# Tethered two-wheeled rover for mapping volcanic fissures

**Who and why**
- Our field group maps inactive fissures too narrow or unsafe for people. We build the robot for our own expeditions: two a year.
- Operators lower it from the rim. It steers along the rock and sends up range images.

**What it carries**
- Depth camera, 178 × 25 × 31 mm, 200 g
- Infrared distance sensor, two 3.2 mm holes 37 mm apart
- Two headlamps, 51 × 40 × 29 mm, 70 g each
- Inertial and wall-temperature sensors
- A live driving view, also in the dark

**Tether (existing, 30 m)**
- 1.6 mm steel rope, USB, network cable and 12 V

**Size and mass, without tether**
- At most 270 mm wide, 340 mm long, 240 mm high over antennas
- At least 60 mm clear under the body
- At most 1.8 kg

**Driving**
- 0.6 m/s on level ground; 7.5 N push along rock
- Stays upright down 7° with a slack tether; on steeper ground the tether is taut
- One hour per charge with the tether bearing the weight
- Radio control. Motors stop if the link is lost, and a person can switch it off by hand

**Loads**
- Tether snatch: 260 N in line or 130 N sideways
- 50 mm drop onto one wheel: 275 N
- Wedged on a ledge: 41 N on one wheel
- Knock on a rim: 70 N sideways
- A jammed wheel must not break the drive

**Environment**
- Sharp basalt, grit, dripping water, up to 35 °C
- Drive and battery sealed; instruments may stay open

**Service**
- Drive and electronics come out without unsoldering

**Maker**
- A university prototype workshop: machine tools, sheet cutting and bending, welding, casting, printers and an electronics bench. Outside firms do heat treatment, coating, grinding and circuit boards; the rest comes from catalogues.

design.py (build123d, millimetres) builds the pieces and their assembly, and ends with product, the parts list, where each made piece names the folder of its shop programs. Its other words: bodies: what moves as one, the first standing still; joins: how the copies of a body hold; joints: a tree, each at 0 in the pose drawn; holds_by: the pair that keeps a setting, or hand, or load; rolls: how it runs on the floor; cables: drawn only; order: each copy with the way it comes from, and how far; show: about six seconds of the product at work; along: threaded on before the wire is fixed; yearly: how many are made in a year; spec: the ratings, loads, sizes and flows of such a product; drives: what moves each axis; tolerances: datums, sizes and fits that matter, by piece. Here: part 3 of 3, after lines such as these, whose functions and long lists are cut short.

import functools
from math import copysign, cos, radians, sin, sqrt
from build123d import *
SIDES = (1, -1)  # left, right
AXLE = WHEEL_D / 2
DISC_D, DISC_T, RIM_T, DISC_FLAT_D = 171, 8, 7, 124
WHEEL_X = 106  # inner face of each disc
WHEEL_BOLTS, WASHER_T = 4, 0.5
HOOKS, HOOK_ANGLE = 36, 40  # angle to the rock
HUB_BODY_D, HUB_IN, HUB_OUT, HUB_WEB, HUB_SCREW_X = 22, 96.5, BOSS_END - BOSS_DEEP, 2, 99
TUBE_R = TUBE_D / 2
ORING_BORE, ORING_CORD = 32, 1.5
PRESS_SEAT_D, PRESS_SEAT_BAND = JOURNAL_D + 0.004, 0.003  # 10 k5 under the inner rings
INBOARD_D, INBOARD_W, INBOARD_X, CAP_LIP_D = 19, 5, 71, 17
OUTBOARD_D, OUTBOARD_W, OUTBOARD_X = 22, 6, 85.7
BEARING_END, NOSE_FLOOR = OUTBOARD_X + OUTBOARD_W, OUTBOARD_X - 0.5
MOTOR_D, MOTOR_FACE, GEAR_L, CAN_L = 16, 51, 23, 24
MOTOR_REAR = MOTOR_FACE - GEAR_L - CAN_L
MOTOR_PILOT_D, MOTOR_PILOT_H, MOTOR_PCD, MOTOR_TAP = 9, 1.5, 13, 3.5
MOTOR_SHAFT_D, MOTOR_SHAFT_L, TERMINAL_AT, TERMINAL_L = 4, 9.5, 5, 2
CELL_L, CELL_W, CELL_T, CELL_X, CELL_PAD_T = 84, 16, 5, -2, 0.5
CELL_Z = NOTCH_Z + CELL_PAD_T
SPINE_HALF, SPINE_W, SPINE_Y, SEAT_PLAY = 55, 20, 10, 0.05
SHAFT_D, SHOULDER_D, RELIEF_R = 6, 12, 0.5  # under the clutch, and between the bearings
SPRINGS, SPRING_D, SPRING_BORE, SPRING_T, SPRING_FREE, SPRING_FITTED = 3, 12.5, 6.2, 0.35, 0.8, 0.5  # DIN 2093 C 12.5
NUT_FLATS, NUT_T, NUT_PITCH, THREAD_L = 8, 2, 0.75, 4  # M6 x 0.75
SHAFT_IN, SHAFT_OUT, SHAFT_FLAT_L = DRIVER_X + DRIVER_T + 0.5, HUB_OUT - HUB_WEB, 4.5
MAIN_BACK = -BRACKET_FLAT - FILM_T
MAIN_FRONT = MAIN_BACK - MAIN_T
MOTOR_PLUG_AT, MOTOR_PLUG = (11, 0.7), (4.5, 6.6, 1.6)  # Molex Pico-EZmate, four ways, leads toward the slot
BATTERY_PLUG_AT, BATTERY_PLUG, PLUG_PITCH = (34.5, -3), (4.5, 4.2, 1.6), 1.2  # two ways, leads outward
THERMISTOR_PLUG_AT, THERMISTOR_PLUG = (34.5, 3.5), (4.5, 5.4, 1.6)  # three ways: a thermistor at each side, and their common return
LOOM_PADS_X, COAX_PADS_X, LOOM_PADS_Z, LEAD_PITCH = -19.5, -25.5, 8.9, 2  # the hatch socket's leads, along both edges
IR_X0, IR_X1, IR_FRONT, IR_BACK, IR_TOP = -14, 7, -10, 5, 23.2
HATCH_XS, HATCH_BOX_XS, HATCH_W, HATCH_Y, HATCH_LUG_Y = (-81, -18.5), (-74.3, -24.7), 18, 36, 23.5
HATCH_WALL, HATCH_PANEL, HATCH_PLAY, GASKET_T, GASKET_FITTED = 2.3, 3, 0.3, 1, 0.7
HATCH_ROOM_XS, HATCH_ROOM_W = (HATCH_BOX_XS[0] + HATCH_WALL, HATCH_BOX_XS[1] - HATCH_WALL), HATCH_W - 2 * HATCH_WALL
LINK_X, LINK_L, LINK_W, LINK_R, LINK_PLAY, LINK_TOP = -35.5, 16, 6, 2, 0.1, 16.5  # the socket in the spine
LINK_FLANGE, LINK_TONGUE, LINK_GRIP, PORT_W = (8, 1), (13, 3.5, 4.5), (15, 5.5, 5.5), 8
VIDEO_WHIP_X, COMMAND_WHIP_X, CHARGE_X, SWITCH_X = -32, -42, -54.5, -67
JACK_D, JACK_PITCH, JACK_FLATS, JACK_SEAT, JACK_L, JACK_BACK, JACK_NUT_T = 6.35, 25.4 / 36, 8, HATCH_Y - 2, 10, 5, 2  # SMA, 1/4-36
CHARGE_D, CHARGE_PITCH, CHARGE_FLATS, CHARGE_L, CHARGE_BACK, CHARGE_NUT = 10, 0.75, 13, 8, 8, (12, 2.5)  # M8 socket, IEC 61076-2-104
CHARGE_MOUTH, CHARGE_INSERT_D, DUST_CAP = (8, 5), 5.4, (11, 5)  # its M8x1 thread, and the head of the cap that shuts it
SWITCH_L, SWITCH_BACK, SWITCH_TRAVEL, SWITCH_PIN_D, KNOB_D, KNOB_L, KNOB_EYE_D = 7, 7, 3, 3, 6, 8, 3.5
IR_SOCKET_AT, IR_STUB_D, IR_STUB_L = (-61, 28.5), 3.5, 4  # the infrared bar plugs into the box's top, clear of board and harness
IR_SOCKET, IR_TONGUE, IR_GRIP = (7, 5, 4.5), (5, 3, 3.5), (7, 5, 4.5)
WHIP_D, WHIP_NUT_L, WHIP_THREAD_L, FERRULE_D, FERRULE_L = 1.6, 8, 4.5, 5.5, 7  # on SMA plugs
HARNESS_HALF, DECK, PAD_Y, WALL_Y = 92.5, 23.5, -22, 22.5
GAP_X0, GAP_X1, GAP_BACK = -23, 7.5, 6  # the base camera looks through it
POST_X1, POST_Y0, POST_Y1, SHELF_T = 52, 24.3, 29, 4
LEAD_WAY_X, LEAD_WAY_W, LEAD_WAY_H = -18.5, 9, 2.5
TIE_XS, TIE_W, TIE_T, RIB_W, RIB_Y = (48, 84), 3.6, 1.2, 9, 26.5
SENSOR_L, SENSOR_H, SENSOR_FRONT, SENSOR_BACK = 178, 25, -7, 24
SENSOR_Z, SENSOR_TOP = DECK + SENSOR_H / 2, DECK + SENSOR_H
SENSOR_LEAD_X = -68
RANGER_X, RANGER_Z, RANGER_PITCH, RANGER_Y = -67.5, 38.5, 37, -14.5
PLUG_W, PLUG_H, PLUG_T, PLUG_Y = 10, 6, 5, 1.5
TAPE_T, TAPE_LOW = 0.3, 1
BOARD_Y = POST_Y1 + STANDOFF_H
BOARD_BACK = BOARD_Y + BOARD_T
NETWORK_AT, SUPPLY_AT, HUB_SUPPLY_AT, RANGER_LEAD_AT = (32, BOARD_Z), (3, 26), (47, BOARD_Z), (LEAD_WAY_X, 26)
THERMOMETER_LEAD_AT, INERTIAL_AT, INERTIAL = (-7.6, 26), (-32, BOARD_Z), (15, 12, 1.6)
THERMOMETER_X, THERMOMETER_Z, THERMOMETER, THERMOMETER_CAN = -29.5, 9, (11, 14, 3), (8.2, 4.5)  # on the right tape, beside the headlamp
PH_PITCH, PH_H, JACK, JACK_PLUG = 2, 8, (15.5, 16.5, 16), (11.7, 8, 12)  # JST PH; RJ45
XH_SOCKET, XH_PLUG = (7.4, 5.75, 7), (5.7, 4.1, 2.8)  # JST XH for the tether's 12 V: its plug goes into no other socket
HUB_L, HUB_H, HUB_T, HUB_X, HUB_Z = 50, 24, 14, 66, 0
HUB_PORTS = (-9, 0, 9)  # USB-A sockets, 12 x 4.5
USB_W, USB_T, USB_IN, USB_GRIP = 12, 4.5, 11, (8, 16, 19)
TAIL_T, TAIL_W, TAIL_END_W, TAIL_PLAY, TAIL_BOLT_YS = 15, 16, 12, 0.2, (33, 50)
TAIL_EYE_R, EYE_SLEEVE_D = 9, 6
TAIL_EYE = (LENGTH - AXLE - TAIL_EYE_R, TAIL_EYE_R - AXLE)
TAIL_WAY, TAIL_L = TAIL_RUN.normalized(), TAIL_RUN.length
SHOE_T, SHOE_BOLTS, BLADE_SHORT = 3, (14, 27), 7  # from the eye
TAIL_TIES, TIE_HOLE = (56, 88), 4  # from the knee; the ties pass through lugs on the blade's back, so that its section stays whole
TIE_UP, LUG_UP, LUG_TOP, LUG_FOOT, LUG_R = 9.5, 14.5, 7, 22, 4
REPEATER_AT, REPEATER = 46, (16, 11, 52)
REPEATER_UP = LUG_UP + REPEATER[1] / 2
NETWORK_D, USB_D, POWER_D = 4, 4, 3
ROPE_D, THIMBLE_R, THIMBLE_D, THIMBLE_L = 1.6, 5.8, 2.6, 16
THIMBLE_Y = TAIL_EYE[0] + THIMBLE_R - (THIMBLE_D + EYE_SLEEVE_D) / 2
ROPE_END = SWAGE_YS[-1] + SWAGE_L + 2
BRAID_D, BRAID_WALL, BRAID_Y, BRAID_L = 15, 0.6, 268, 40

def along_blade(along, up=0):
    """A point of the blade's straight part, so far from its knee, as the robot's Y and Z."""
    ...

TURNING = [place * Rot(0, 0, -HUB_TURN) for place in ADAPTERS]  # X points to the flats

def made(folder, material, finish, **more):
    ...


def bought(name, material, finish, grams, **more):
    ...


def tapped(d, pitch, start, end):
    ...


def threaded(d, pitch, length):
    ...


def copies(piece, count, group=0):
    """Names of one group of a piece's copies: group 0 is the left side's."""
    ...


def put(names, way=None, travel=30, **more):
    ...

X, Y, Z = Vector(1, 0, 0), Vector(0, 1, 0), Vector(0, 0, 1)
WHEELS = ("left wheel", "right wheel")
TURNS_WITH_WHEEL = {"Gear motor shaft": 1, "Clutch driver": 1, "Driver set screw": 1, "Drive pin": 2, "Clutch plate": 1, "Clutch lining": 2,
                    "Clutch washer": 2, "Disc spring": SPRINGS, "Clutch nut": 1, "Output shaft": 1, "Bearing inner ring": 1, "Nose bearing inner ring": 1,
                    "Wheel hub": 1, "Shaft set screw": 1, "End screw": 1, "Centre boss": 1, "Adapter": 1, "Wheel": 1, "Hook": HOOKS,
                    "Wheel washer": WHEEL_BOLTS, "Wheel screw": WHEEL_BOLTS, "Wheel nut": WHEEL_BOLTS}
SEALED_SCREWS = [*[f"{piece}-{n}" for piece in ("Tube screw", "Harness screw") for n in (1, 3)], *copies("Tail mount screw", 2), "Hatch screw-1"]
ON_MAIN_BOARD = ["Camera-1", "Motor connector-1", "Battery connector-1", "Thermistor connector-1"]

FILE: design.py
ON_INSTRUMENT_BOARD = ["Network connector-1", "Tether connector-1", "Power connector-1", "Sensor connector-1", "Thermometer connector-1", "Inertial unit-1"]


def drive_groups(i):
    """What is built on the bench for one side: clutch driver, motor unit, end cap with shaft and clutch, and wheel."""
    n, out, across = i + 1, X * SIDES[i], TURNING[i].x_axis.direction
    screws, nuts, linings = copies("Wheel screw", WHEEL_BOLTS, i), copies("Wheel nut", WHEEL_BOLTS, i), copies("Clutch lining", 2, i)
    washers = copies("Clutch washer", 2, i)
    return [
        {"group": f"driver {n}", "steps": [put(f"Clutch driver-{n}"), put(copies("Drive pin", 2, i), out)]},
        {"group": f"motor unit {n}", "steps": [
            put([f"Gear motor-{n}", f"Gear motor shaft-{n}"]), put(f"Front bracket-{n}", out), put(copies("Motor screw", 4, i), out),
            put(f"@driver {n}", out), put(f"Driver set screw-{n}", across), put(f"Rear bracket-{n}", -out)]},
        {"group": f"shaft {n}", "steps": [
            put(f"Output shaft-{n}"), put([f"Bearing inner ring-{n}", f"Bearing outer ring-{n}"], -out),
            put([f"Nose bearing inner ring-{n}", f"Nose bearing outer ring-{n}"], out)]},
        {"group": f"cap {n}", "steps": [
            put(f"End cap-{n}"), put(f"Cap dowel-{n}", -Y), put(f"@shaft {n}", out, 50), put(f"Circlip-{n}", out), put(f"Shaft seal-{n}", out), put(f"O-ring-{n}", -out),
            *[put(name, -out) for name in (washers[0], linings[0], f"Clutch plate-{n}", linings[1], washers[1], *copies("Disc spring", SPRINGS, i))],
            put(f"Clutch nut-{n}", -out)]},
        {"group": f"disc {n}", "steps": [put(copies("Hook", HOOKS, i)), put(f"Wheel-{n}", in_place="poured")]},
        {"group": f"wheel {n}", "steps": [
            put(f"Wheel hub-{n}"), put(f"Centre boss-{n}", out), put(f"Adapter-{n}", out), put(f"@disc {n}", out), put(copies("Wheel washer", WHEEL_BOLTS, i), out),
            put(screws[0::2], -out), put(nuts[0::2], out), put(screws[1::2], out), put(nuts[1::2], -out)]},
    ]


def wheel_steps(i):
    n, out = i + 1, X * SIDES[i]
    return [put(f"@wheel {n}", out, 40), put(f"End screw-{n}", out), put(f"Shaft set screw-{n}", TURNING[i].x_axis.direction, 10)]


def cable(d, finish, *points):
    """A lead on the body. Each point is X, Y, Z from the axle's middle, and may end in the lead's direction there."""
    return {"d": d, "finish": finish,
            "through": [["body", [round(v, 2) for v in (p[0], p[1], p[2] + AXLE)], *[[round(v, 3) for v in Vector(way).normalized()] for way in p[3:]]] for p in points]}


RED, BLACK, WHITE, GREY = "red plastic", "black plastic", "white plastic", "grey plastic"
THIN, FINE = 0.8, 0.6


def chassis_leads():
    """All are laid and soldered on the bench, before the chassis goes into the tube"""
    leads, rail, low = [], MAIN_FRONT - 2.2, MAIN_FRONT - 0.9
    mouth = MOTOR_PLUG_AT[0] - MOTOR_PLUG[0] / 2
    for side, up, way, finish in ((-1, 1, 1.5, RED), (1, 1, 0.5, RED), (1, -1, -0.5, BLACK), (-1, -1, -1.5, BLACK)):
        z = MOTOR_PLUG_AT[1] + PLUG_PITCH * way
        leads.append(cable(THIN, finish, (side * (MOTOR_REAR - 1.4), -0.8, up * TERMINAL_AT, -Y), (-0.3, MAIN_BACK, z, -Y), (2.9, rail, z, X), (mouth, low, z, X)))

    # From the cells' ends: minus and plus, and both leads of each thermistor, whose returns are spliced before the plug; then the link between the cells
    end, level, mouth = CELL_X + CELL_L / 2, CELL_Z + CELL_T / 2, BATTERY_PLUG_AT[0] + BATTERY_PLUG[0] / 2
    battery, heat = BATTERY_PLUG_AT[1], THERMISTOR_PLUG_AT[1]
    for d, finish, up, y, out, z in ((THIN, BLACK, 1, -1, 4.6, battery + PLUG_PITCH / 2), (THIN, RED, -1, -1, 4.6, battery - PLUG_PITCH / 2),
                                     (FINE, WHITE, 1, -4.5, 2.2, heat + PLUG_PITCH), (FINE, WHITE, -1, -4.5, 2.2, heat - PLUG_PITCH),
                                     (FINE, BLACK, 1, -3, 3.4, heat), (FINE, BLACK, -1, -3, 3.4, heat)):
        leads.append(cable(d, finish, (end, y, up * level, X), (end + out, y - out - 1, up * (level - 0.3), -Y), (end + out, rail + 0.2, up * 9, -Z * up),
                           (end + out, rail + 0.2, z + up * 3.5, -Z * up), (mouth, low, z, -X)))
    behind = (MOTOR_D / 2 + SPINE_Y) / 2
    leads.append(cable(THIN, GREY, (end, 1, level, X), (end + 3.5, 4.5, level - 0.8, (0, 1, -0.5)), (end + 3.5, behind, 4, -Z), (end + 3.5, behind, -4, -Z),
                       (end + 3.5, 4.5, 0.8 - level, (0, -1, -0.5)), (end, 1, -level, -X)))

    # From the hatch's socket, over and under the motor: four wires and a coaxial lead on each side
    for up, colours in ((1, (WHITE, GREY, WHITE, WHITE)), (-1, (BLACK, RED, RED, BLACK))):
        for k, finish in enumerate([*colours, GREY]):
            x, coaxial = LINK_X + (2 - k) * LEAD_PITCH, k == len(colours)
            pad = COAX_PADS_X if coaxial else LOOM_PADS_X + (1.5 - k) * LEAD_PITCH
            leads.append(cable(THIN if coaxial else FINE, finish, (x, SPINE_Y - LINK_FLANGE[1] / 2, up * LINK_FLANGE[0] / 2, Z * up),
                               (x + 2, 6, up * 8, (0.8, -1, 0.4 * up)), (0.45 * x + 0.55 * pad, -1, up * LOOM_PADS_Z), (pad, MAIN_BACK, up * LOOM_PADS_Z, -Y)))
    return leads

def hatch_leads():
    """From the hatch's plug, each with a loop of slack so that the hatch can be held off while the plug goes in"""
    top, jack, floor = LINK_TOP + LINK_GRIP[2], JACK_SEAT - JACK_BACK, TUBE_R + 3.3
    way_x, way_z, (ir_x, ir_y) = LEAD_WAY_X - 3.3, DECK - LEAD_WAY_H / 2, IR_SOCKET_AT
    roof, grip = HATCH_ROOM_W / 2 - 1, HATCH_W / 2 + IR_SOCKET[2] + IR_GRIP[2] / 2
    pair = ((-0.35, BLACK), (0.35, RED))
    return [
        cable(THIN, GREY, (-31, top, 1.5, Y), (-35, 25, 4, -X), (-45, 25, 4, -X), (-48.8, 25.3, 0.3, -Z), (-45, 25.6, -3.2, X), (-36, 25.8, -1.5, (1, 0, 0.4)),
              (VIDEO_WHIP_X, jack, 0, Y)),
        cable(THIN, GREY, (-42, top, -1.5, Y), (-38, 24.8, -4.8, X), (-32, 24.8, -4.8, X), (-28, 25.2, -1, Z), (-32, 25.8, 2.6, -X), (-38, 25.9, 1.5, (-1, 0, -0.4)),
              (COMMAND_WHIP_X, jack, 0, Y)),
        # Flat cables: four ways to the charging socket, three to the switch
        cable(FINE, RED, (-39, top, -0.5, Y), (-41.5, 24, -1, -X), (-52, floor, -4.5, -X), (-64, floor, -4.5, -X), (-67.5, floor, -1.5, Z), (-64, floor, 1, X),
              (-58, floor, 0.3, X), (CHARGE_X, HATCH_Y - HATCH_PANEL - CHARGE_BACK, 0, Y)),
        cable(FINE, WHITE, (-39, top, 1, Y), (-41.5, 24, 1.5, -X), (-52, floor, 4.8, -X), (-67, floor, 4.8, -X), (-70.8, 23.3, 2, -Z),
              (SWITCH_X, JACK_SEAT - SWITCH_BACK, 0, Y)),
        # Two leads to the infrared bar's socket, in a hairpin under the box's top
        *[cable(FINE, finish, (-29.5 + k, top, 2 + k, Y), (-31, 24.4, roof - 1.4 + k, (-0.7, 0, 1)), (-36, 24.4, roof + k, -X), (-67, 24.4, roof + k, -X),
                (-69.5, 26.6, roof + k, Y), (-67, ir_y + 0.3, roof + k, X), (ir_x - IR_STUB_D / 2, ir_y, roof + k, X)) for k, finish in pair],
        # From its plug, with a bow of slack, under the shelf and along the harness's lead way to the bar
        *[cable(FINE, finish, (ir_x + IR_GRIP[0] / 2, ir_y + k, grip, X), (-43, ir_y + 5 + k, 12.5, X), (-27, ir_y + k, 14, (1, -0.3, 0.3)),
                (way_x + k, 27, 17.8, Z), (way_x + k, WALL_Y, way_z, -Y), (way_x + k, GAP_BACK, way_z, -Y), (-17.5, k - 1, 20.4, X), (IR_X0, k - 1, 20.6, X))
          for k, finish in pair],
    ]


def ranger_leads():
    """From the white plug over the lamp, in through the gap and under the depth sensor to the instrument board."""
    leads, face, way_z = [], PAD_Y - 1.2, DECK - LEAD_WAY_H / 2
    for k, finish, sag in ((-1, RED, 21.6), (0, BLACK, 20.3), (1, WHITE, 19)):
        x, plug_x = LEAD_WAY_X + 1.3 * k, RANGER_LEAD_AT[0] + PH_PITCH * k
        leads.append(cable(1, finish, (RANGER_X - PH_PITCH * k, RANGER_Y - PLUG_Y - PLUG_T + 0.5, 26.7, (0.6, -1, -0.3)),
                           (RANGER_X + 8, face - 1.1 * k - 0.5, 25.4, (1, 0, -0.1)), (-46, face - 0.3, sag + 3.4, (1, 0, -0.4)), (-31, face, sag, X),
                           (GAP_X0 - 0.5, face, sag + 0.7, (1, 0, 0.15)), (x, face + x - GAP_X0 + 1, way_z - 0.3, Y), (x, POST_Y0 - 2, way_z, Y),
                           (x, BOARD_Y, 19.5, Y), (plug_x, BOARD_BACK + PH_H, 18.6, Y), (plug_x, BOARD_BACK + PH_H + 3.7, 22.3, Z),
                           (plug_x, BOARD_BACK + PH_H, RANGER_LEAD_AT[1], -Y)))
    return leads


def over_the_eye(x, up, in_braid):
    """The end of one of the tether's lines: over the shoes and the thimble, and into the braid."""
    return [(x, *tuple(along_blade(TAIL_L - SHOE_BOLTS[0], up))[:2], TAIL_WAY), (x, THIMBLE_Y + 20, TAIL_EYE[1] + up - 5, (0, 1, -0.1)),
            *[(in_braid[0], y, TAIL_EYE[1] + in_braid[1], Y) for y in (BRAID_Y - 2, BRAID_Y + BRAID_L)]]


def on_blade(x, along, up):
    return (x, *tuple(along_blade(along, up))[:2], TAIL_WAY)


def payload_leads():
    """The depth sensor's lead is cut to length and passes over the network jack; the thermometer's runs beside the distance sensor's"""
    hub_back, plug_top, beside, tied = RIB_Y + HUB_T, BOARD_BACK + PH_H, (TAIL_T + NETWORK_D) / 2 + 0.1, TIE_UP + 2.8
    way_x, way_z, (plug_x, plug_z) = LEAD_WAY_X + 3.1, DECK - LEAD_WAY_H / 2, THERMOMETER_LEAD_AT
    return [
        cable(USB_D, BLACK, (SENSOR_LEAD_X, SENSOR_BACK + 5, SENSOR_Z, Y), (-52, 41, 44, (1, 0, 0.3)), (-25, 40, 49.5, X), (32, 40, 49.5, X),
              (54, 58, 44, (0.7, 1, -0.5)), (61, 81, 22, -Z), (HUB_X + HUB_PORTS[0], hub_back + USB_GRIP[2] + 5, HUB_Z, -Y)),
        cable(1.4, BLACK, (THERMOMETER_X + THERMOMETER[0] / 2, PAD_Y - TAPE_T - 1.8, THERMOMETER_Z + 4, X), (way_x, -14.5, way_z, Y),
              (way_x, POST_Y0 - 2, way_z, Y), (way_x, BOARD_Y, 19.5, Y), (plug_x, plug_top + 5, plug_z - 5, Z), (plug_x, plug_top, plug_z, -Y)),
        cable(2.4, WHITE, (HUB_SUPPLY_AT[0], plug_top, HUB_SUPPLY_AT[1], Y), (57, 51, 34, (1, 0, -0.5)), (HUB_X, 39, 23), (HUB_X, RIB_Y + HUB_T / 2, HUB_Z + HUB_H / 2, -Z)),
        cable(USB_D, BLACK, (HUB_X + HUB_PORTS[1], hub_back, HUB_Z + 9, Y), (48, 64, 16, (-1, 0.5, 0.15)), (20, 70, 17, (-1, 0.15, -0.1)),
              on_blade(0, REPEATER_AT - USB_GRIP[2] - 5, REPEATER_UP)),
        # The tether
        cable(NETWORK_D, GREY, (NETWORK_AT[0], BOARD_BACK + JACK[2] + JACK_PLUG[2], NETWORK_AT[1], Y), (21, 92, 6),
              *[on_blade(beside, along, tied) for along in TAIL_TIES], *over_the_eye(beside, 12, (4, 2.6))),
        cable(USB_D, BLACK, on_blade(0, REPEATER_AT + REPEATER[2] + 5, REPEATER_UP), *over_the_eye(0, 15, (0.3, 6))),
        cable(POWER_D, RED, (SUPPLY_AT[0], BOARD_BACK + XH_SOCKET[2] + XH_PLUG[2], SUPPLY_AT[1], Y), (-13, 80, 11),
              *[on_blade(-beside, along, tied) for along in TAIL_TIES], *over_the_eye(-beside, 12, (-3.8, 3.2))),
        cable(ROPE_D, "steel", (0, ROPE_END, TAIL_EYE[1], Y), (0, BRAID_Y + BRAID_L, TAIL_EYE[1], Y)),
    ]


GEAR_MOTOR = "planetary gear motor 16 mm, brushed, 7.2 V, 103:1, 75 rpm, 0.39 N m at 0.8 A"
DEPTH_SENSOR = "structured-light depth camera 640 x 480, 30 frames a second, 0.35 to 1.4 m, USB 5 V 2.25 W"
DISTANCE_SENSOR = "infrared distance sensor GP2Y0A21, 100 to 800 mm, 5 V 30 mA, with plug"
HEADLAMP = "LED headlamp 70 lm, with its own switch and three AAA cells"
INFRARED_BAR = "infrared LED bar 850 nm, 7.4 V 40 mA"
PIN_SWITCH = "sealed Hall switch with a detented push-pull magnet pin, bush 1/4-36, 3 to 24 V, 10 uA, PNP output, on with the pin out"
BLACK_ALUMINIUM = "black anodised"

product = {
    "name": "Tethered fissure-mapping robot",
    "yearly": 2,
    "pieces": {
        "Wheel": made("wheel", "rubber", "clear #cc8414 plastic"),  # two-part casting polyurethane of 60 Shore D
        "Hook": made("hook", "stainless steel 420", "steel"),
        "Adapter": made("adapter", "acetal (POM)", "#e02848 plastic"),
        "Centre boss": made("centre_boss", "acetal (POM)", "#e02848 plastic"),
        "Wheel hub": made("wheel_hub", "aluminium 6061-T6", "red anodised"),
        "Tube": made("tube", "aluminium 6061-T6", BLACK_ALUMINIUM),
        "End cap": made("end_cap", "aluminium 6061-T6", BLACK_ALUMINIUM),
        "Front bracket": made("front_bracket", "aluminium 6061-T6", "aluminium"),
        "Rear bracket": made("rear_bracket", "aluminium 6061-T6", "aluminium"),
        "Spine": made("spine", "aluminium 6061-T6", "aluminium"),
        "Hatch": made("hatch", "PA12", "black plastic"),
        "Clutch driver": made("clutch_driver", "aluminium 6061-T6", "aluminium"),
        "Clutch plate": made("clutch_plate", "phosphor bronze", "bronze"),
        "Clutch washer": made("clutch_washer", "stainless steel 420", "steel"),
        "Output shaft": made("output_shaft", "stainless steel 420", "steel", threads=[
            {**tapped(SHAFT_D, NUT_PITCH, (0, 0, SHAFT_IN), (0, 0, SHAFT_IN + THREAD_L)), "male": True}]),
        "Bezel": made("bezel", "ABS", "black plastic"),
        "Main board": made("main_board", "FR4", "green"),
        "Instrument board": made("instrument_board", "FR4", "green"),
        "Harness": made("harness", "ASA", "#ff7420 plastic"),
        "Distance sensor bracket": made("distance_sensor_bracket", "ASA", "#ff7420 plastic"),
        "Sensor stop": made("sensor_stop", "ASA", "#ff7420 plastic"),
        "Tail shoe": made("tail_shoe", "stainless steel 304", "steel"),
        "Tail mount": made("tail_mount", "aluminium 6061-T6", BLACK_ALUMINIUM),
        "Tail": made("tail", "acetal (POM)", "black plastic"),
        "Gear motor": bought(GEAR_MOTOR, "steel", "steel", 52, threads=[
            tapped(2, 0.4, hole.position, hole.position - Z * MOTOR_TAP) for hole in PolarLocations(MOTOR_PCD / 2, 4, 45)]),
        "Gear motor shaft": bought(GEAR_MOTOR, "steel C45", "steel", 1.4),
        # A sealed 6800 weighs 5.5 g, and a 6900 10 g
        **{f"Bearing {race} ring": {"bought": "BEARING 6800", "grams": grams} for race, grams in (("inner", 1.8), ("outer", 3.7))},
        **{f"Nose bearing {race} ring": {"bought": "BEARING 6900", "grams": grams} for race, grams in (("inner", 3), ("outer", 7))},
        "Circlip": bought("internal circlip DIN 472, 22 x 1", "spring steel", "blackened steel", 1.1, flexible=True),
        "Shaft seal": bought("spring-energised lip seal 10 x 22 x 3", "rubber NBR", "black rubber", 0.9),
        "O-ring": {"bought": f"ORING {ORING_BORE}x{ORING_CORD}"},
        "Disc spring": bought("disc spring DIN 2093 C, 12.5 x 6.2 x 0.35, 151 N", "spring steel 51CrV4", "blackened steel", 0.25, flexible=True),
        "Clutch lining": bought("friction washer 6.2 x 16 x 0.5, dry, friction 0.35", "phenolic laminate", "#5a4632 plastic", 0.15),
        "Clutch nut": bought("thin nut M6x0.75, 8 across flats, 2 high", "brass", "brass", 0.52, threads=[tapped(SHAFT_D, NUT_PITCH, (0, 0, 0), (0, 0, NUT_T))]),
        "Drive pin": bought("hardened dowel pin 2.5 m6 x 12, steel, ISO 8734", "hardened steel", "steel", 0.46),
        "Cap dowel": bought("hardened dowel pin 2 m6 x 6, steel, ISO 8734", "hardened steel", "steel", 0.15),
        "Cell": bought("lithium polymer pouch cell 501682, 3.7 V, 700 mAh, 4 A, with protection board, balancing shunt and insulated two-lead thermistor",
                       "foil pouch, lithium polymer", "silver foil", 14),
        "Cell pad": bought("double-sided foam tape 0.5 x 8, 25 long", "foam", "dark grey foam", 0.05),
        "Board film": bought("polyimide insulating tape 0.1 x 9, 21 long, punched", "polyimide", "#b07020 plastic", 0.03),
        "Camera": bought("monochrome board camera with video transmitter, 3.3 V 120 mA", "plastic and glass", "black plastic", 1),
        "Window": bought("coated glass disc 7.9 x 1", "glass", "#30383c glass", 0.12),
        "Infrared bar": bought(INFRARED_BAR, "plastic", "black plastic", 2),
        "Infrared LEDs": bought(INFRARED_BAR, "epoxy", "#6a6470 plastic", 0.1),
        "Video antenna": bought("whip antenna 155 mm, coated steel rope 1.6", "steel rope in nylon", "black plastic", 2, flexible=True),
        "Command antenna": bought("whip antenna 145 mm, coated steel rope 1.6", "steel rope in nylon", "black plastic", 2, flexible=True),
        "Antenna plug": bought("SMA plug 1/4-36 with crimp ferrule", "brass", "black plastic", 2.5,
                               threads=[tapped(JACK_D, JACK_PITCH, (0, 0, 0), (0, 0, WHIP_THREAD_L))]),
        "Antenna jack": bought("sealed SMA bulkhead jack 1/4-36 on a coaxial lead", "brass", "brass", 2.8, threads=[threaded(JACK_D, JACK_PITCH, JACK_L)]),
        "Jack nut": bought("thin nut 1/4-36, 8 across flats, 2 high", "brass", "brass", 0.4, threads=[tapped(JACK_D, JACK_PITCH, (0, 0, 0), (0, 0, JACK_NUT_T))]),
        "Charging socket": bought("sealed M8 socket, four ways, A-coded, rear mount M10x0.75, 30 V 3 A", "nylon and brass", "black plastic", 5.8,
                                  threads=[threaded(CHARGE_D, CHARGE_PITCH, CHARGE_L), tapped(CHARGE_MOUTH[0], 1, (0, 0, CHARGE_L), (0, 0, CHARGE_L - CHARGE_MOUTH[1]))]),
        "Socket cap": bought("sealing screw cap M8x1 for a socket, IP67", "nylon", "black plastic", 0.6, threads=[threaded(CHARGE_MOUTH[0], 1, 1 - CHARGE_MOUTH[1])]),
        "Infrared socket": bought("sealed keyed micro socket, two ways of 1 A, on its leads", "nylon", "black plastic", 0.3),
        "Infrared plug": bought("sealed keyed micro plug, two ways of 1 A, on its leads", "nylon", "black plastic", 0.3),
        "Socket nut": bought("thin nut M10x0.75, 12 across flats, 2.5 high", "brass", "brass", 1,
                             threads=[tapped(CHARGE_D, CHARGE_PITCH, (0, 0, 0), (0, 0, CHARGE_NUT[1]))]),
        "Pin switch": bought(PIN_SWITCH, "nylon", "black plastic", 0.6, threads=[threaded(JACK_D, JACK_PITCH, SWITCH_L)]),
        "Activation pin": bought(PIN_SWITCH, "stainless steel 304", "steel", 2),
        "Pull ring": bought("split key ring 20, inside 16.8, wire 1.6 x 1.2", "spring steel", "steel", 1.55),
        "Hatch socket": bought("keyed micro socket, eight ways of 1 A and two coaxial, on its leads", "nylon", "black plastic", 1),
        "Hatch plug": bought("keyed micro plug, eight ways of 1 A and two coaxial, on its leads", "nylon", "black plastic", 1),
        "Hatch gasket": bought("closed-cell EPDM foam tape 1 x 19, 50 long, punched", "foam", "dark grey foam", 0.06),
        "Depth sensor": bought(DEPTH_SENSOR, "ABS case", "black plastic", 198),
        "Depth sensor lens": bought(DEPTH_SENSOR, "glass", "#3a4450 plastic", 0.2),
        "Depth sensor light": bought(DEPTH_SENSOR, "acrylic", "#50c080 plastic", 0.01),
        "Distance sensor": bought(DISTANCE_SENSOR, "ABS case", "#26282a plastic", 3.5),
        "Distance sensor lens": bought(DISTANCE_SENSOR, "acrylic", "#5a6068 plastic", 0.04),
        "Distance sensor plug": bought(DISTANCE_SENSOR, "nylon", "white plastic", 0.3),
        "Headlamp case": bought(HEADLAMP, "ABS case", "white plastic", 63),
        "Headlamp reflector": bought(HEADLAMP, "metallised plastic", "chrome", 2.5),
        "Headlamp lens": bought(HEADLAMP, "PC", "clear", 3.5),
        "Headlamp button": bought(HEADLAMP, "TPE", "#ff6a3c plastic", 1),
        "Left tape": bought("double-sided mounting tape 0.3 x 36, 50 long", "acrylic tape", "#1e58d8 plastic", 0.5, flexible=True),
        "Right tape": bought("double-sided mounting tape 0.3 x 30, 74 long", "acrylic tape", "#1e58d8 plastic", 0.6, flexible=True),
        "Motor connector": bought("Molex Pico-EZmate socket and plug, four ways, 2 A", "nylon", "black plastic", 0.1),
        "Battery connector": bought("Molex Pico-EZmate socket and plug, two ways, 3 A", "nylon", "black plastic", 0.07),
        "Thermistor connector": bought("Molex Pico-EZmate socket and plug, three ways, 2 A", "nylon", "black plastic", 0.08),
        "Tether connector": bought("JST XH socket and plug, two ways, top entry, 3 A", "nylon", "white plastic", 0.5),
        "Power connector": bought("JST PH socket and plug, two ways, top entry, 2 A", "nylon", "white plastic", 0.3),
        "Sensor connector": bought("JST PH socket and plug, three ways, top entry, 2 A", "nylon", "white plastic", 0.4),
        "Thermometer connector": bought("JST PH socket and plug, four ways, top entry, 2 A", "nylon", "white plastic", 0.5),
        "Inertial unit": bought("six-axis inertial unit on a board with soldering edges, I2C, 3.3 V", "FR4", "green", 0.6),
        "Thermometer": bought("infrared thermometer module, 35 degree field, I2C, 3.3 V, on a four-core lead", "epoxy", "black plastic", 1.6),
        "Network connector": bought("RJ45 jack and plug, top entry", "nylon", "dark grey plastic", 5),
        "USB hub": bought("powered USB 2.0 hub, three ports, 5 V 1 A", "ABS case", "black plastic", 22),
        "USB plug": bought("short moulded USB type A plug on its lead, 5 V 0.5 A", "pvc and steel", "black plastic", 6),
        "USB repeater": bought("USB 2.0 active extension 10 m, 480 Mbit/s: its socket end with the repeater, 5 V 50 mA", "pvc case", "black plastic", 12),
        "Cable tie": bought("nylon strap tie, 3.6 wide, 140 long", "pa66", "black plastic", 0.7, flexible=True),
        "Tail tie": bought("nylon strap tie, 3.6 wide, 140 long", "pa66", "black plastic", 0.5, flexible=True),
        "Depth sensor plug": bought("USB type A plug for soldering, with short shell and sleeve, 5 V 0.5 A", "pvc and steel", "black plastic", 6),
        "Rope eye": bought("steel wire rope 1.6 mm on a thimble, 2 kN", "stainless steel 304", "steel", 2),
        "Eye sleeve": bought("spacer sleeve 3.2 x 6 x 15", "stainless steel 304", "steel", 2.4),
        "Harness sleeve": bought("flanged compression limiter 2.7 x 4.5 x 3, flange 7 x 0.5", "stainless steel 304", "steel", 0.33),
        "Swage sleeve": bought("oval swage sleeve for 1.6 mm rope", "copper", "copper", 1.4),
        "Tether braid": bought("wrap-around braided sleeving 15 mm", "PET", "#2c5cb0 plastic", 1, flexible=True),
        # Screws in tapped metal, and the clutch nuts, go in with medium thread locker
        "Tube screw": {"bought": "ISO7380 M2.5x5", "finish": "blackened steel"},
        "Harness screw": {"bought": "ISO7380 M2.5x8", "finish": "blackened steel"},
        "Hatch screw": {"bought": "ISO7380 M2.5x10", "finish": "blackened steel"},
        "Spine screw": {"bought": "ISO4762 M2x5"},
        "Stop screw": {"bought": "ISO4762 M2x4"},
        "Motor screw": {"bought": "ISO7045 M2x5"},
        "Main board screw": {"bought": "ISO7045 M2x4"},
        "Driver set screw": {"bought": "ISO4026 M3x10"},
        "Shaft set screw": {"bought": "ISO4026 M3x6"},
        "End screw": {"bought": "ISO7380 M4x10", "finish": "stainless steel"},
        "Wheel washer": {"bought": "ISO7089 M2.5", "finish": "stainless steel"},
        "Wheel screw": {"bought": "ISO4762 M2.5x20", "finish": "stainless steel"},
        "Wheel nut": {"bought": "ISO10511 M2.5", "finish": "stainless steel"},
        "Insert": {"bought": "INSERT M2.5x4"},
        "Instrument board screw": {"bought": "ISO4762 M2.5x10"},
        "Bracket screw": {"bought": "TAPPING 2.2x9.5"},
        "Distance sensor screw": {"bought": "TAPPING 2.2x6.5"},
        "Distance sensor washer": {"bought": "ISO7089 M2.5"},
        "Tail mount screw": {"bought": "ISO4762 M4x12"},
        "Tail bolt": {"bought": "ISO4762 M4x30"},
        "Tail nut": {"bought": "ISO10511 M4"},
        "Shoe bolt": {"bought": "ISO4762 M3x30"},
        "Shoe nut": {"bought": "ISO10511 M3"},
    },
    "bodies": {"body": ["Tube-1"], "activation pin": ["Activation pin-1", "Pull ring-1"],
               **{name: [copy for piece, count in TURNS_WITH_WHEEL.items() for copy in copies(piece, count, i)] for i, name in enumerate(WHEELS)}},
    "joins": [
        *[[hook_name, f"Wheel-{i + 1}", "overmould"] for i in (0, 1) for hook_name in copies("Hook", HOOKS, i)],
        *[[pin_name, f"Clutch driver-{i + 1}", "press"] for i in (0, 1) for pin_name in copies("Drive pin", 2, i)],
        *[[f"{piece}-{n}", f"End cap-{n}", "press"] for n in (1, 2) for piece in ("Cap dowel", "Shaft seal")],
        *[[f"{bearing} inner ring-{n}", f"Output shaft-{n}", "press"] for n in (1, 2) for bearing in ("Bearing", "Nose bearing")],
        *[[pad, held, "glue"] for i in (0, 1) for k, pad in enumerate(copies("Cell pad", 2, i)) for held in (f"Cell-{i + 1}", f"Rear bracket-{k + 1}")],
        *[[f"Board film-{k}", bracket, "glue"] for k, bracket in enumerate(("Front bracket-2", "Rear bracket-2", "Rear bracket-1", "Front bracket-1"), 1)],
        *[[name, "Tube-1", "glue"] for name in SEALED_SCREWS],  # removable sealant fills their holes in the wall
        *[[name, "Harness-1", "press"] for name in copies("Insert", 4)],  # knurled and set hot
        # Only the sockets are soldered; each is drawn as one with its plug
        *[[name, "Main board-1", "solder"] for name in ON_MAIN_BOARD],
        *[[name, "Instrument board-1", "solder"] for name in ON_INSTRUMENT_BOARD],
        *[[name, "Tail-1", "tie"] for name in copies("Tail tie", 2)],
        ["Window-1", "Bezel-1", "glue"],
        *[[f"{piece}-1", "Tube-1", "glue"] for piece in ("Bezel", "Infrared bar", "Hatch gasket")],  # they stay on when the chassis is drawn out
        ["Hatch socket-1", "Spine-1", "glue"], ["Infrared socket-1", "Hatch-1", "glue"],
        ["Pull ring-1", "Activation pin-1", "linked"],
        ["Depth sensor-1", "Harness-1", "snap"],
        # These come joined in their bought units
        ["Infrared LEDs-1", "Infrared bar-1", "glue"],
        *[[f"Headlamp {part}-{n}", f"Headlamp case-{n}", "glue"] for n in (1, 2) for part in ("reflector", "lens", "button")],
        ["Left tape-1", "Harness-1", "glue"], ["Headlamp case-1", "Left tape-1", "glue"],
        ["Right tape-1", "Harness-1", "glue"], ["Headlamp case-2", "Right tape-1", "glue"], ["Thermometer-1", "Right tape-1", "glue"],
        *[[name, held, "tie"] for name in copies("Cable tie", 2) for held in ("USB hub-1", "Harness-1")],
        *[[name, "USB repeater-1", "tie"] for name in copies("Tail tie", 2)],
        # The sockets' springs hold these
        ["Depth sensor plug-1", "USB hub-1", "press"], ["USB plug-1", "USB repeater-1", "press"], ["Hatch plug-1", "Hatch socket-1", "press"],
        ["Infrared plug-1", "Infrared socket-1", "press"],
        ["Rope eye-1", "Eye sleeve-1", "tie"],
        ["Video antenna-1", "Antenna plug-1", "crimp"], ["Command antenna-1", "Antenna plug-2", "crimp"],
        *[[name, "Rope eye-1", "crimp"] for name in copies("Swage sleeve", 2)],
    ],
    "tolerances": {"Output shaft": {"features": [{"at": [PRESS_SEAT_D / 2, 0, z], "size": [-PRESS_SEAT_BAND, PRESS_SEAT_BAND]}
                                                 for z in (INBOARD_X + INBOARD_W / 2, OUTBOARD_X + OUTBOARD_W / 2)]}},
    "joints": [*[{"name": name, "type": "hinge", "on": "body", "moves": name, "at": [side * (INBOARD_X + BEARING_END) / 2, 0, AXLE], "axis": [1, 0, 0]}
                 for name, side in zip(WHEELS, SIDES)],
               {"name": "activation pin", "type": "slide", "on": "body", "moves": "activation pin", "at": [SWITCH_X, JACK_SEAT, AXLE], "axis": [0, 1, 0],
                "range": [-SWITCH_TRAVEL, 0], "holds_by": ["Activation pin-1", "Pin switch-1"]}],
    # 5.3 mN m x 103 x 0.72 = 0.39 N m at 0.8 A. The clutch slips at 0.6 N m and 1.2 A; both its halves are drawn on the wheel's body
    "drives": [{"joint": name, "by": [f"Gear motor-{i + 1}", f"Gear motor shaft-{i + 1}"], "rated": 0.39, "peak": 0.6, "speed": 450, "brake": False}
               for i, name in enumerate(WHEELS)],
    "rolls": {"along": [0, -1, 0], "wheels": [[name, f"Wheel-{i + 1}", *copies("Hook", HOOKS, i)] for i, name in enumerate(WHEELS)]},
    # Rails
    #   7.4 V, 1.7 A at rated torque and 2.8 A with both bridges at their limit: two cells in series, battery connector, 3 A fuse, main transistor
    #   3.3 V, 0.3 A: step-down converter of 2 A on the main board, for controller, radio and camera
    #   12 V, 0.6 A: the tether's power lead, with the only XH plug, 1 A fuse on the instrument board
    #   5 V, 1 A: converter on the instrument board, for its sensors and the hub
    #   3.3 V, 20 mA: linear regulator on the instrument board, fed from its 5 V, for inertial unit, thermometer and their level shifter
    # Charging, at 0.5 A and also when switched off: an 8.4 V charger outside plugs into the capped socket, whose four ways are plus, minus and both
    #   thermistors, which return to minus. Plus goes in through a 1 A fuse and a diode, so it is dead without the charger, and the cells end at 8.2 V; each cell's own board balances it
    # Loads
    #   each motor: a DRV8874 bridge that limits at 1.3 A and reports its current, two leads to the motor connector
    #   controller: takes 4 s to stop from full speed or to reach it backward, so that the tail stays down, and 0.6 s for starts ahead and stops from backward;
    #     reports both currents and the cells' voltage by radio
    #   stop: the Hall switch, fed through 10 k, holds the main transistor on only while the activation pin is out, three leads. The pin pushed in,
    #     a broken lead or an unplugged hatch cuts both bridges; the controller also stops the motors when the radio is lost
    #   infrared bar: a resettable 0.1 A fuse and a transistor on the main board, two leads with a plug on the hatch; each whip: a coaxial lead
    #   switch, charging socket, infrared bar and whips reach the main board through the hatch's plug
    #   distance sensor: three leads to input A0; inertial unit and thermometer: on the board's I2C bus, behind a level shifter; all report by RS-485 on the category 6 cable
    #   depth sensor: USB lead to the hub, whose own lead plugs into the repeater on the tail. The tether's USB line is three active
    #     extensions of 10 m in series, fed by the laptop; the other two repeaters lie up the tether
    #   headlamps: their own cells and switches. There are no brakes, encoders or fans
    "cables": [*chassis_leads(), *hatch_leads(), *ranger_leads(), *payload_leads()],
    "order": [
        *drive_groups(0), *drive_groups(1),
        {"group": "main board", "steps": [put("Main board-1"), put(ON_MAIN_BOARD, -Y)]},
        {"group": "chassis", "steps": [
            put("Spine-1"), put("Hatch socket-1", -Y), put("@motor unit 1", -Y), put("@motor unit 2", -Y), put(copies("Spine screw", 8), Y),
            put(copies("Board film", 4), -Y), put("@main board", -Y), put(copies("Main board screw", 4), -Y),
            put(copies("Cell pad", 2, 0), Z), put("Cell-1", Z), put(copies("Cell pad", 2, 1), -Z), put("Cell-2", -Z)]},
        {"group": "hatch", "steps": [
            put("Hatch-1"), put("Charging socket-1", -Y), put("Socket nut-1", Y), put(copies("Antenna jack", 2), -Y),
            put(["Pin switch-1", "Activation pin-1"], -Y), put(copies("Jack nut", 3), Y), put("Pull ring-1", in_place="threaded"),
            put("Infrared socket-1", Z, 10), put("Socket cap-1", Y, 10)]},
        {"group": "tail", "steps": [
            put("Tail mount-1"), put("Tail-1", Y, 40), put(copies("Tail bolt", 2), Z, 40), put(copies("Tail nut", 2), -Z, 10),
            put("Tail shoe-1", X), put("Tail shoe-2", -X), put("Eye sleeve-1", Y), put(copies("Shoe bolt", 3), X, 40), put(copies("Shoe nut", 3), -X, 10)]},
        *[{"group": f"whip {n}", "steps": [put(f"Antenna plug-{n}"), put(f"{use} antenna-1", Y, 10)]} for n, use in ((1, "Video"), (2, "Command"))],
        {"group": "instruments", "steps": [put("Instrument board-1"), put(ON_INSTRUMENT_BOARD, Y)]},
        {"group": "camera port", "steps": [put("Bezel-1"), put("Window-1", Y, 10)]},
        put("Tube-1"), put("Stop screw-1", Y), put("@chassis", X, 160), put("@cap 1", X), put("@cap 2", -X),
        put(copies("Tube screw", 4), -Z, 10),
        put("@camera port", -Y), put("Hatch gasket-1", Y),
        put("Harness-1", Z, 60), put(copies("Harness sleeve", 4), Z, 10), put(copies("Harness screw", 4), Z, 10), put(copies("Insert", 4), Y),
        put("@tail", Y), put(copies("Tail mount screw", 2), Y),
        put("Hatch plug-1", Y), put("@hatch", Y), put(copies("Hatch screw", 2), Y), put(["Infrared bar-1", "Infrared LEDs-1"], Z), put("Infrared plug-1", Z, 10),
        put(["Depth sensor-1", *copies("Depth sensor lens", 3), "Depth sensor light-1"], -Y, 50),
        put(["Distance sensor bracket-1", "Sensor stop-1"], Z), put(copies("Bracket screw", 4), Z),
        put(["Left tape-1", "Right tape-1"], -Y), put("Thermometer-1", -Y),
        put(["Distance sensor-1", *copies("Distance sensor lens", 2), "Distance sensor plug-1"], -Y),
        put(copies("Distance sensor washer", 2), -Y), put(copies("Distance sensor screw", 2), -Y),
        *[put([f"Headlamp {part}-{n}" for part in ("case", "reflector", "lens", "button")], -Y) for n in (1, 2)],
        put("@instruments", Y), put(copies("Instrument board screw", 4), Y),
        put("@whip 1", Y, 10), put("@whip 2", Y, 10),
        put("USB hub-1", Y), put(copies("Cable tie", 2), in_place="tied"), put("Depth sensor plug-1", Y),
        *wheel_steps(0), *wheel_steps(1),
        put("Rope eye-1", in_place="threaded"), put(copies("Swage sleeve", 2), Y, 30), put("Tether braid-1", in_place="wound"),
        put("USB repeater-1", Z), put("USB plug-1", -TAIL_WAY, 15), put(copies("Tail tie", 2), in_place="tied"),
    ],
    "show": [{"light": True, "seconds": 0.5}, {"move": {"roll": 300}, "seconds": 1.7}, {"move": {"roll": 600}, "seconds": 1.7},
             {"move": {"roll": 0}, "seconds": 2.3}],
    # The tether carries its weight, so the motors only steer and roll it: 2 x 0.2 A and 0.16 A for the rest, 1.1 h from 0.63 Ah (22 min at rated torque)
    "spec": {"grams": 1386, "volts": 7.4, "run_hours": 1,
             "loads": [*[{"on": "Tail shoe-1", "newtons": newtons, "way": way, "at": [TAIL_T / 2, TAIL_EYE[0], TAIL_EYE_R]}
                         for newtons, way in ((130, [1, 0, 0]), (260, [0, 0.93, -0.37]))],
                       {"on": "Wheel-2", "newtons": 41, "way": [0, 0.4, 0.9], "at": [-WHEEL_X - DISC_T / 2, 0, 0]},
                       {"on": "Wheel hub-1", "newtons": 275, "way": [0, 0, 1], "at": [HUB_OUT, 0, AXLE]}]},
}
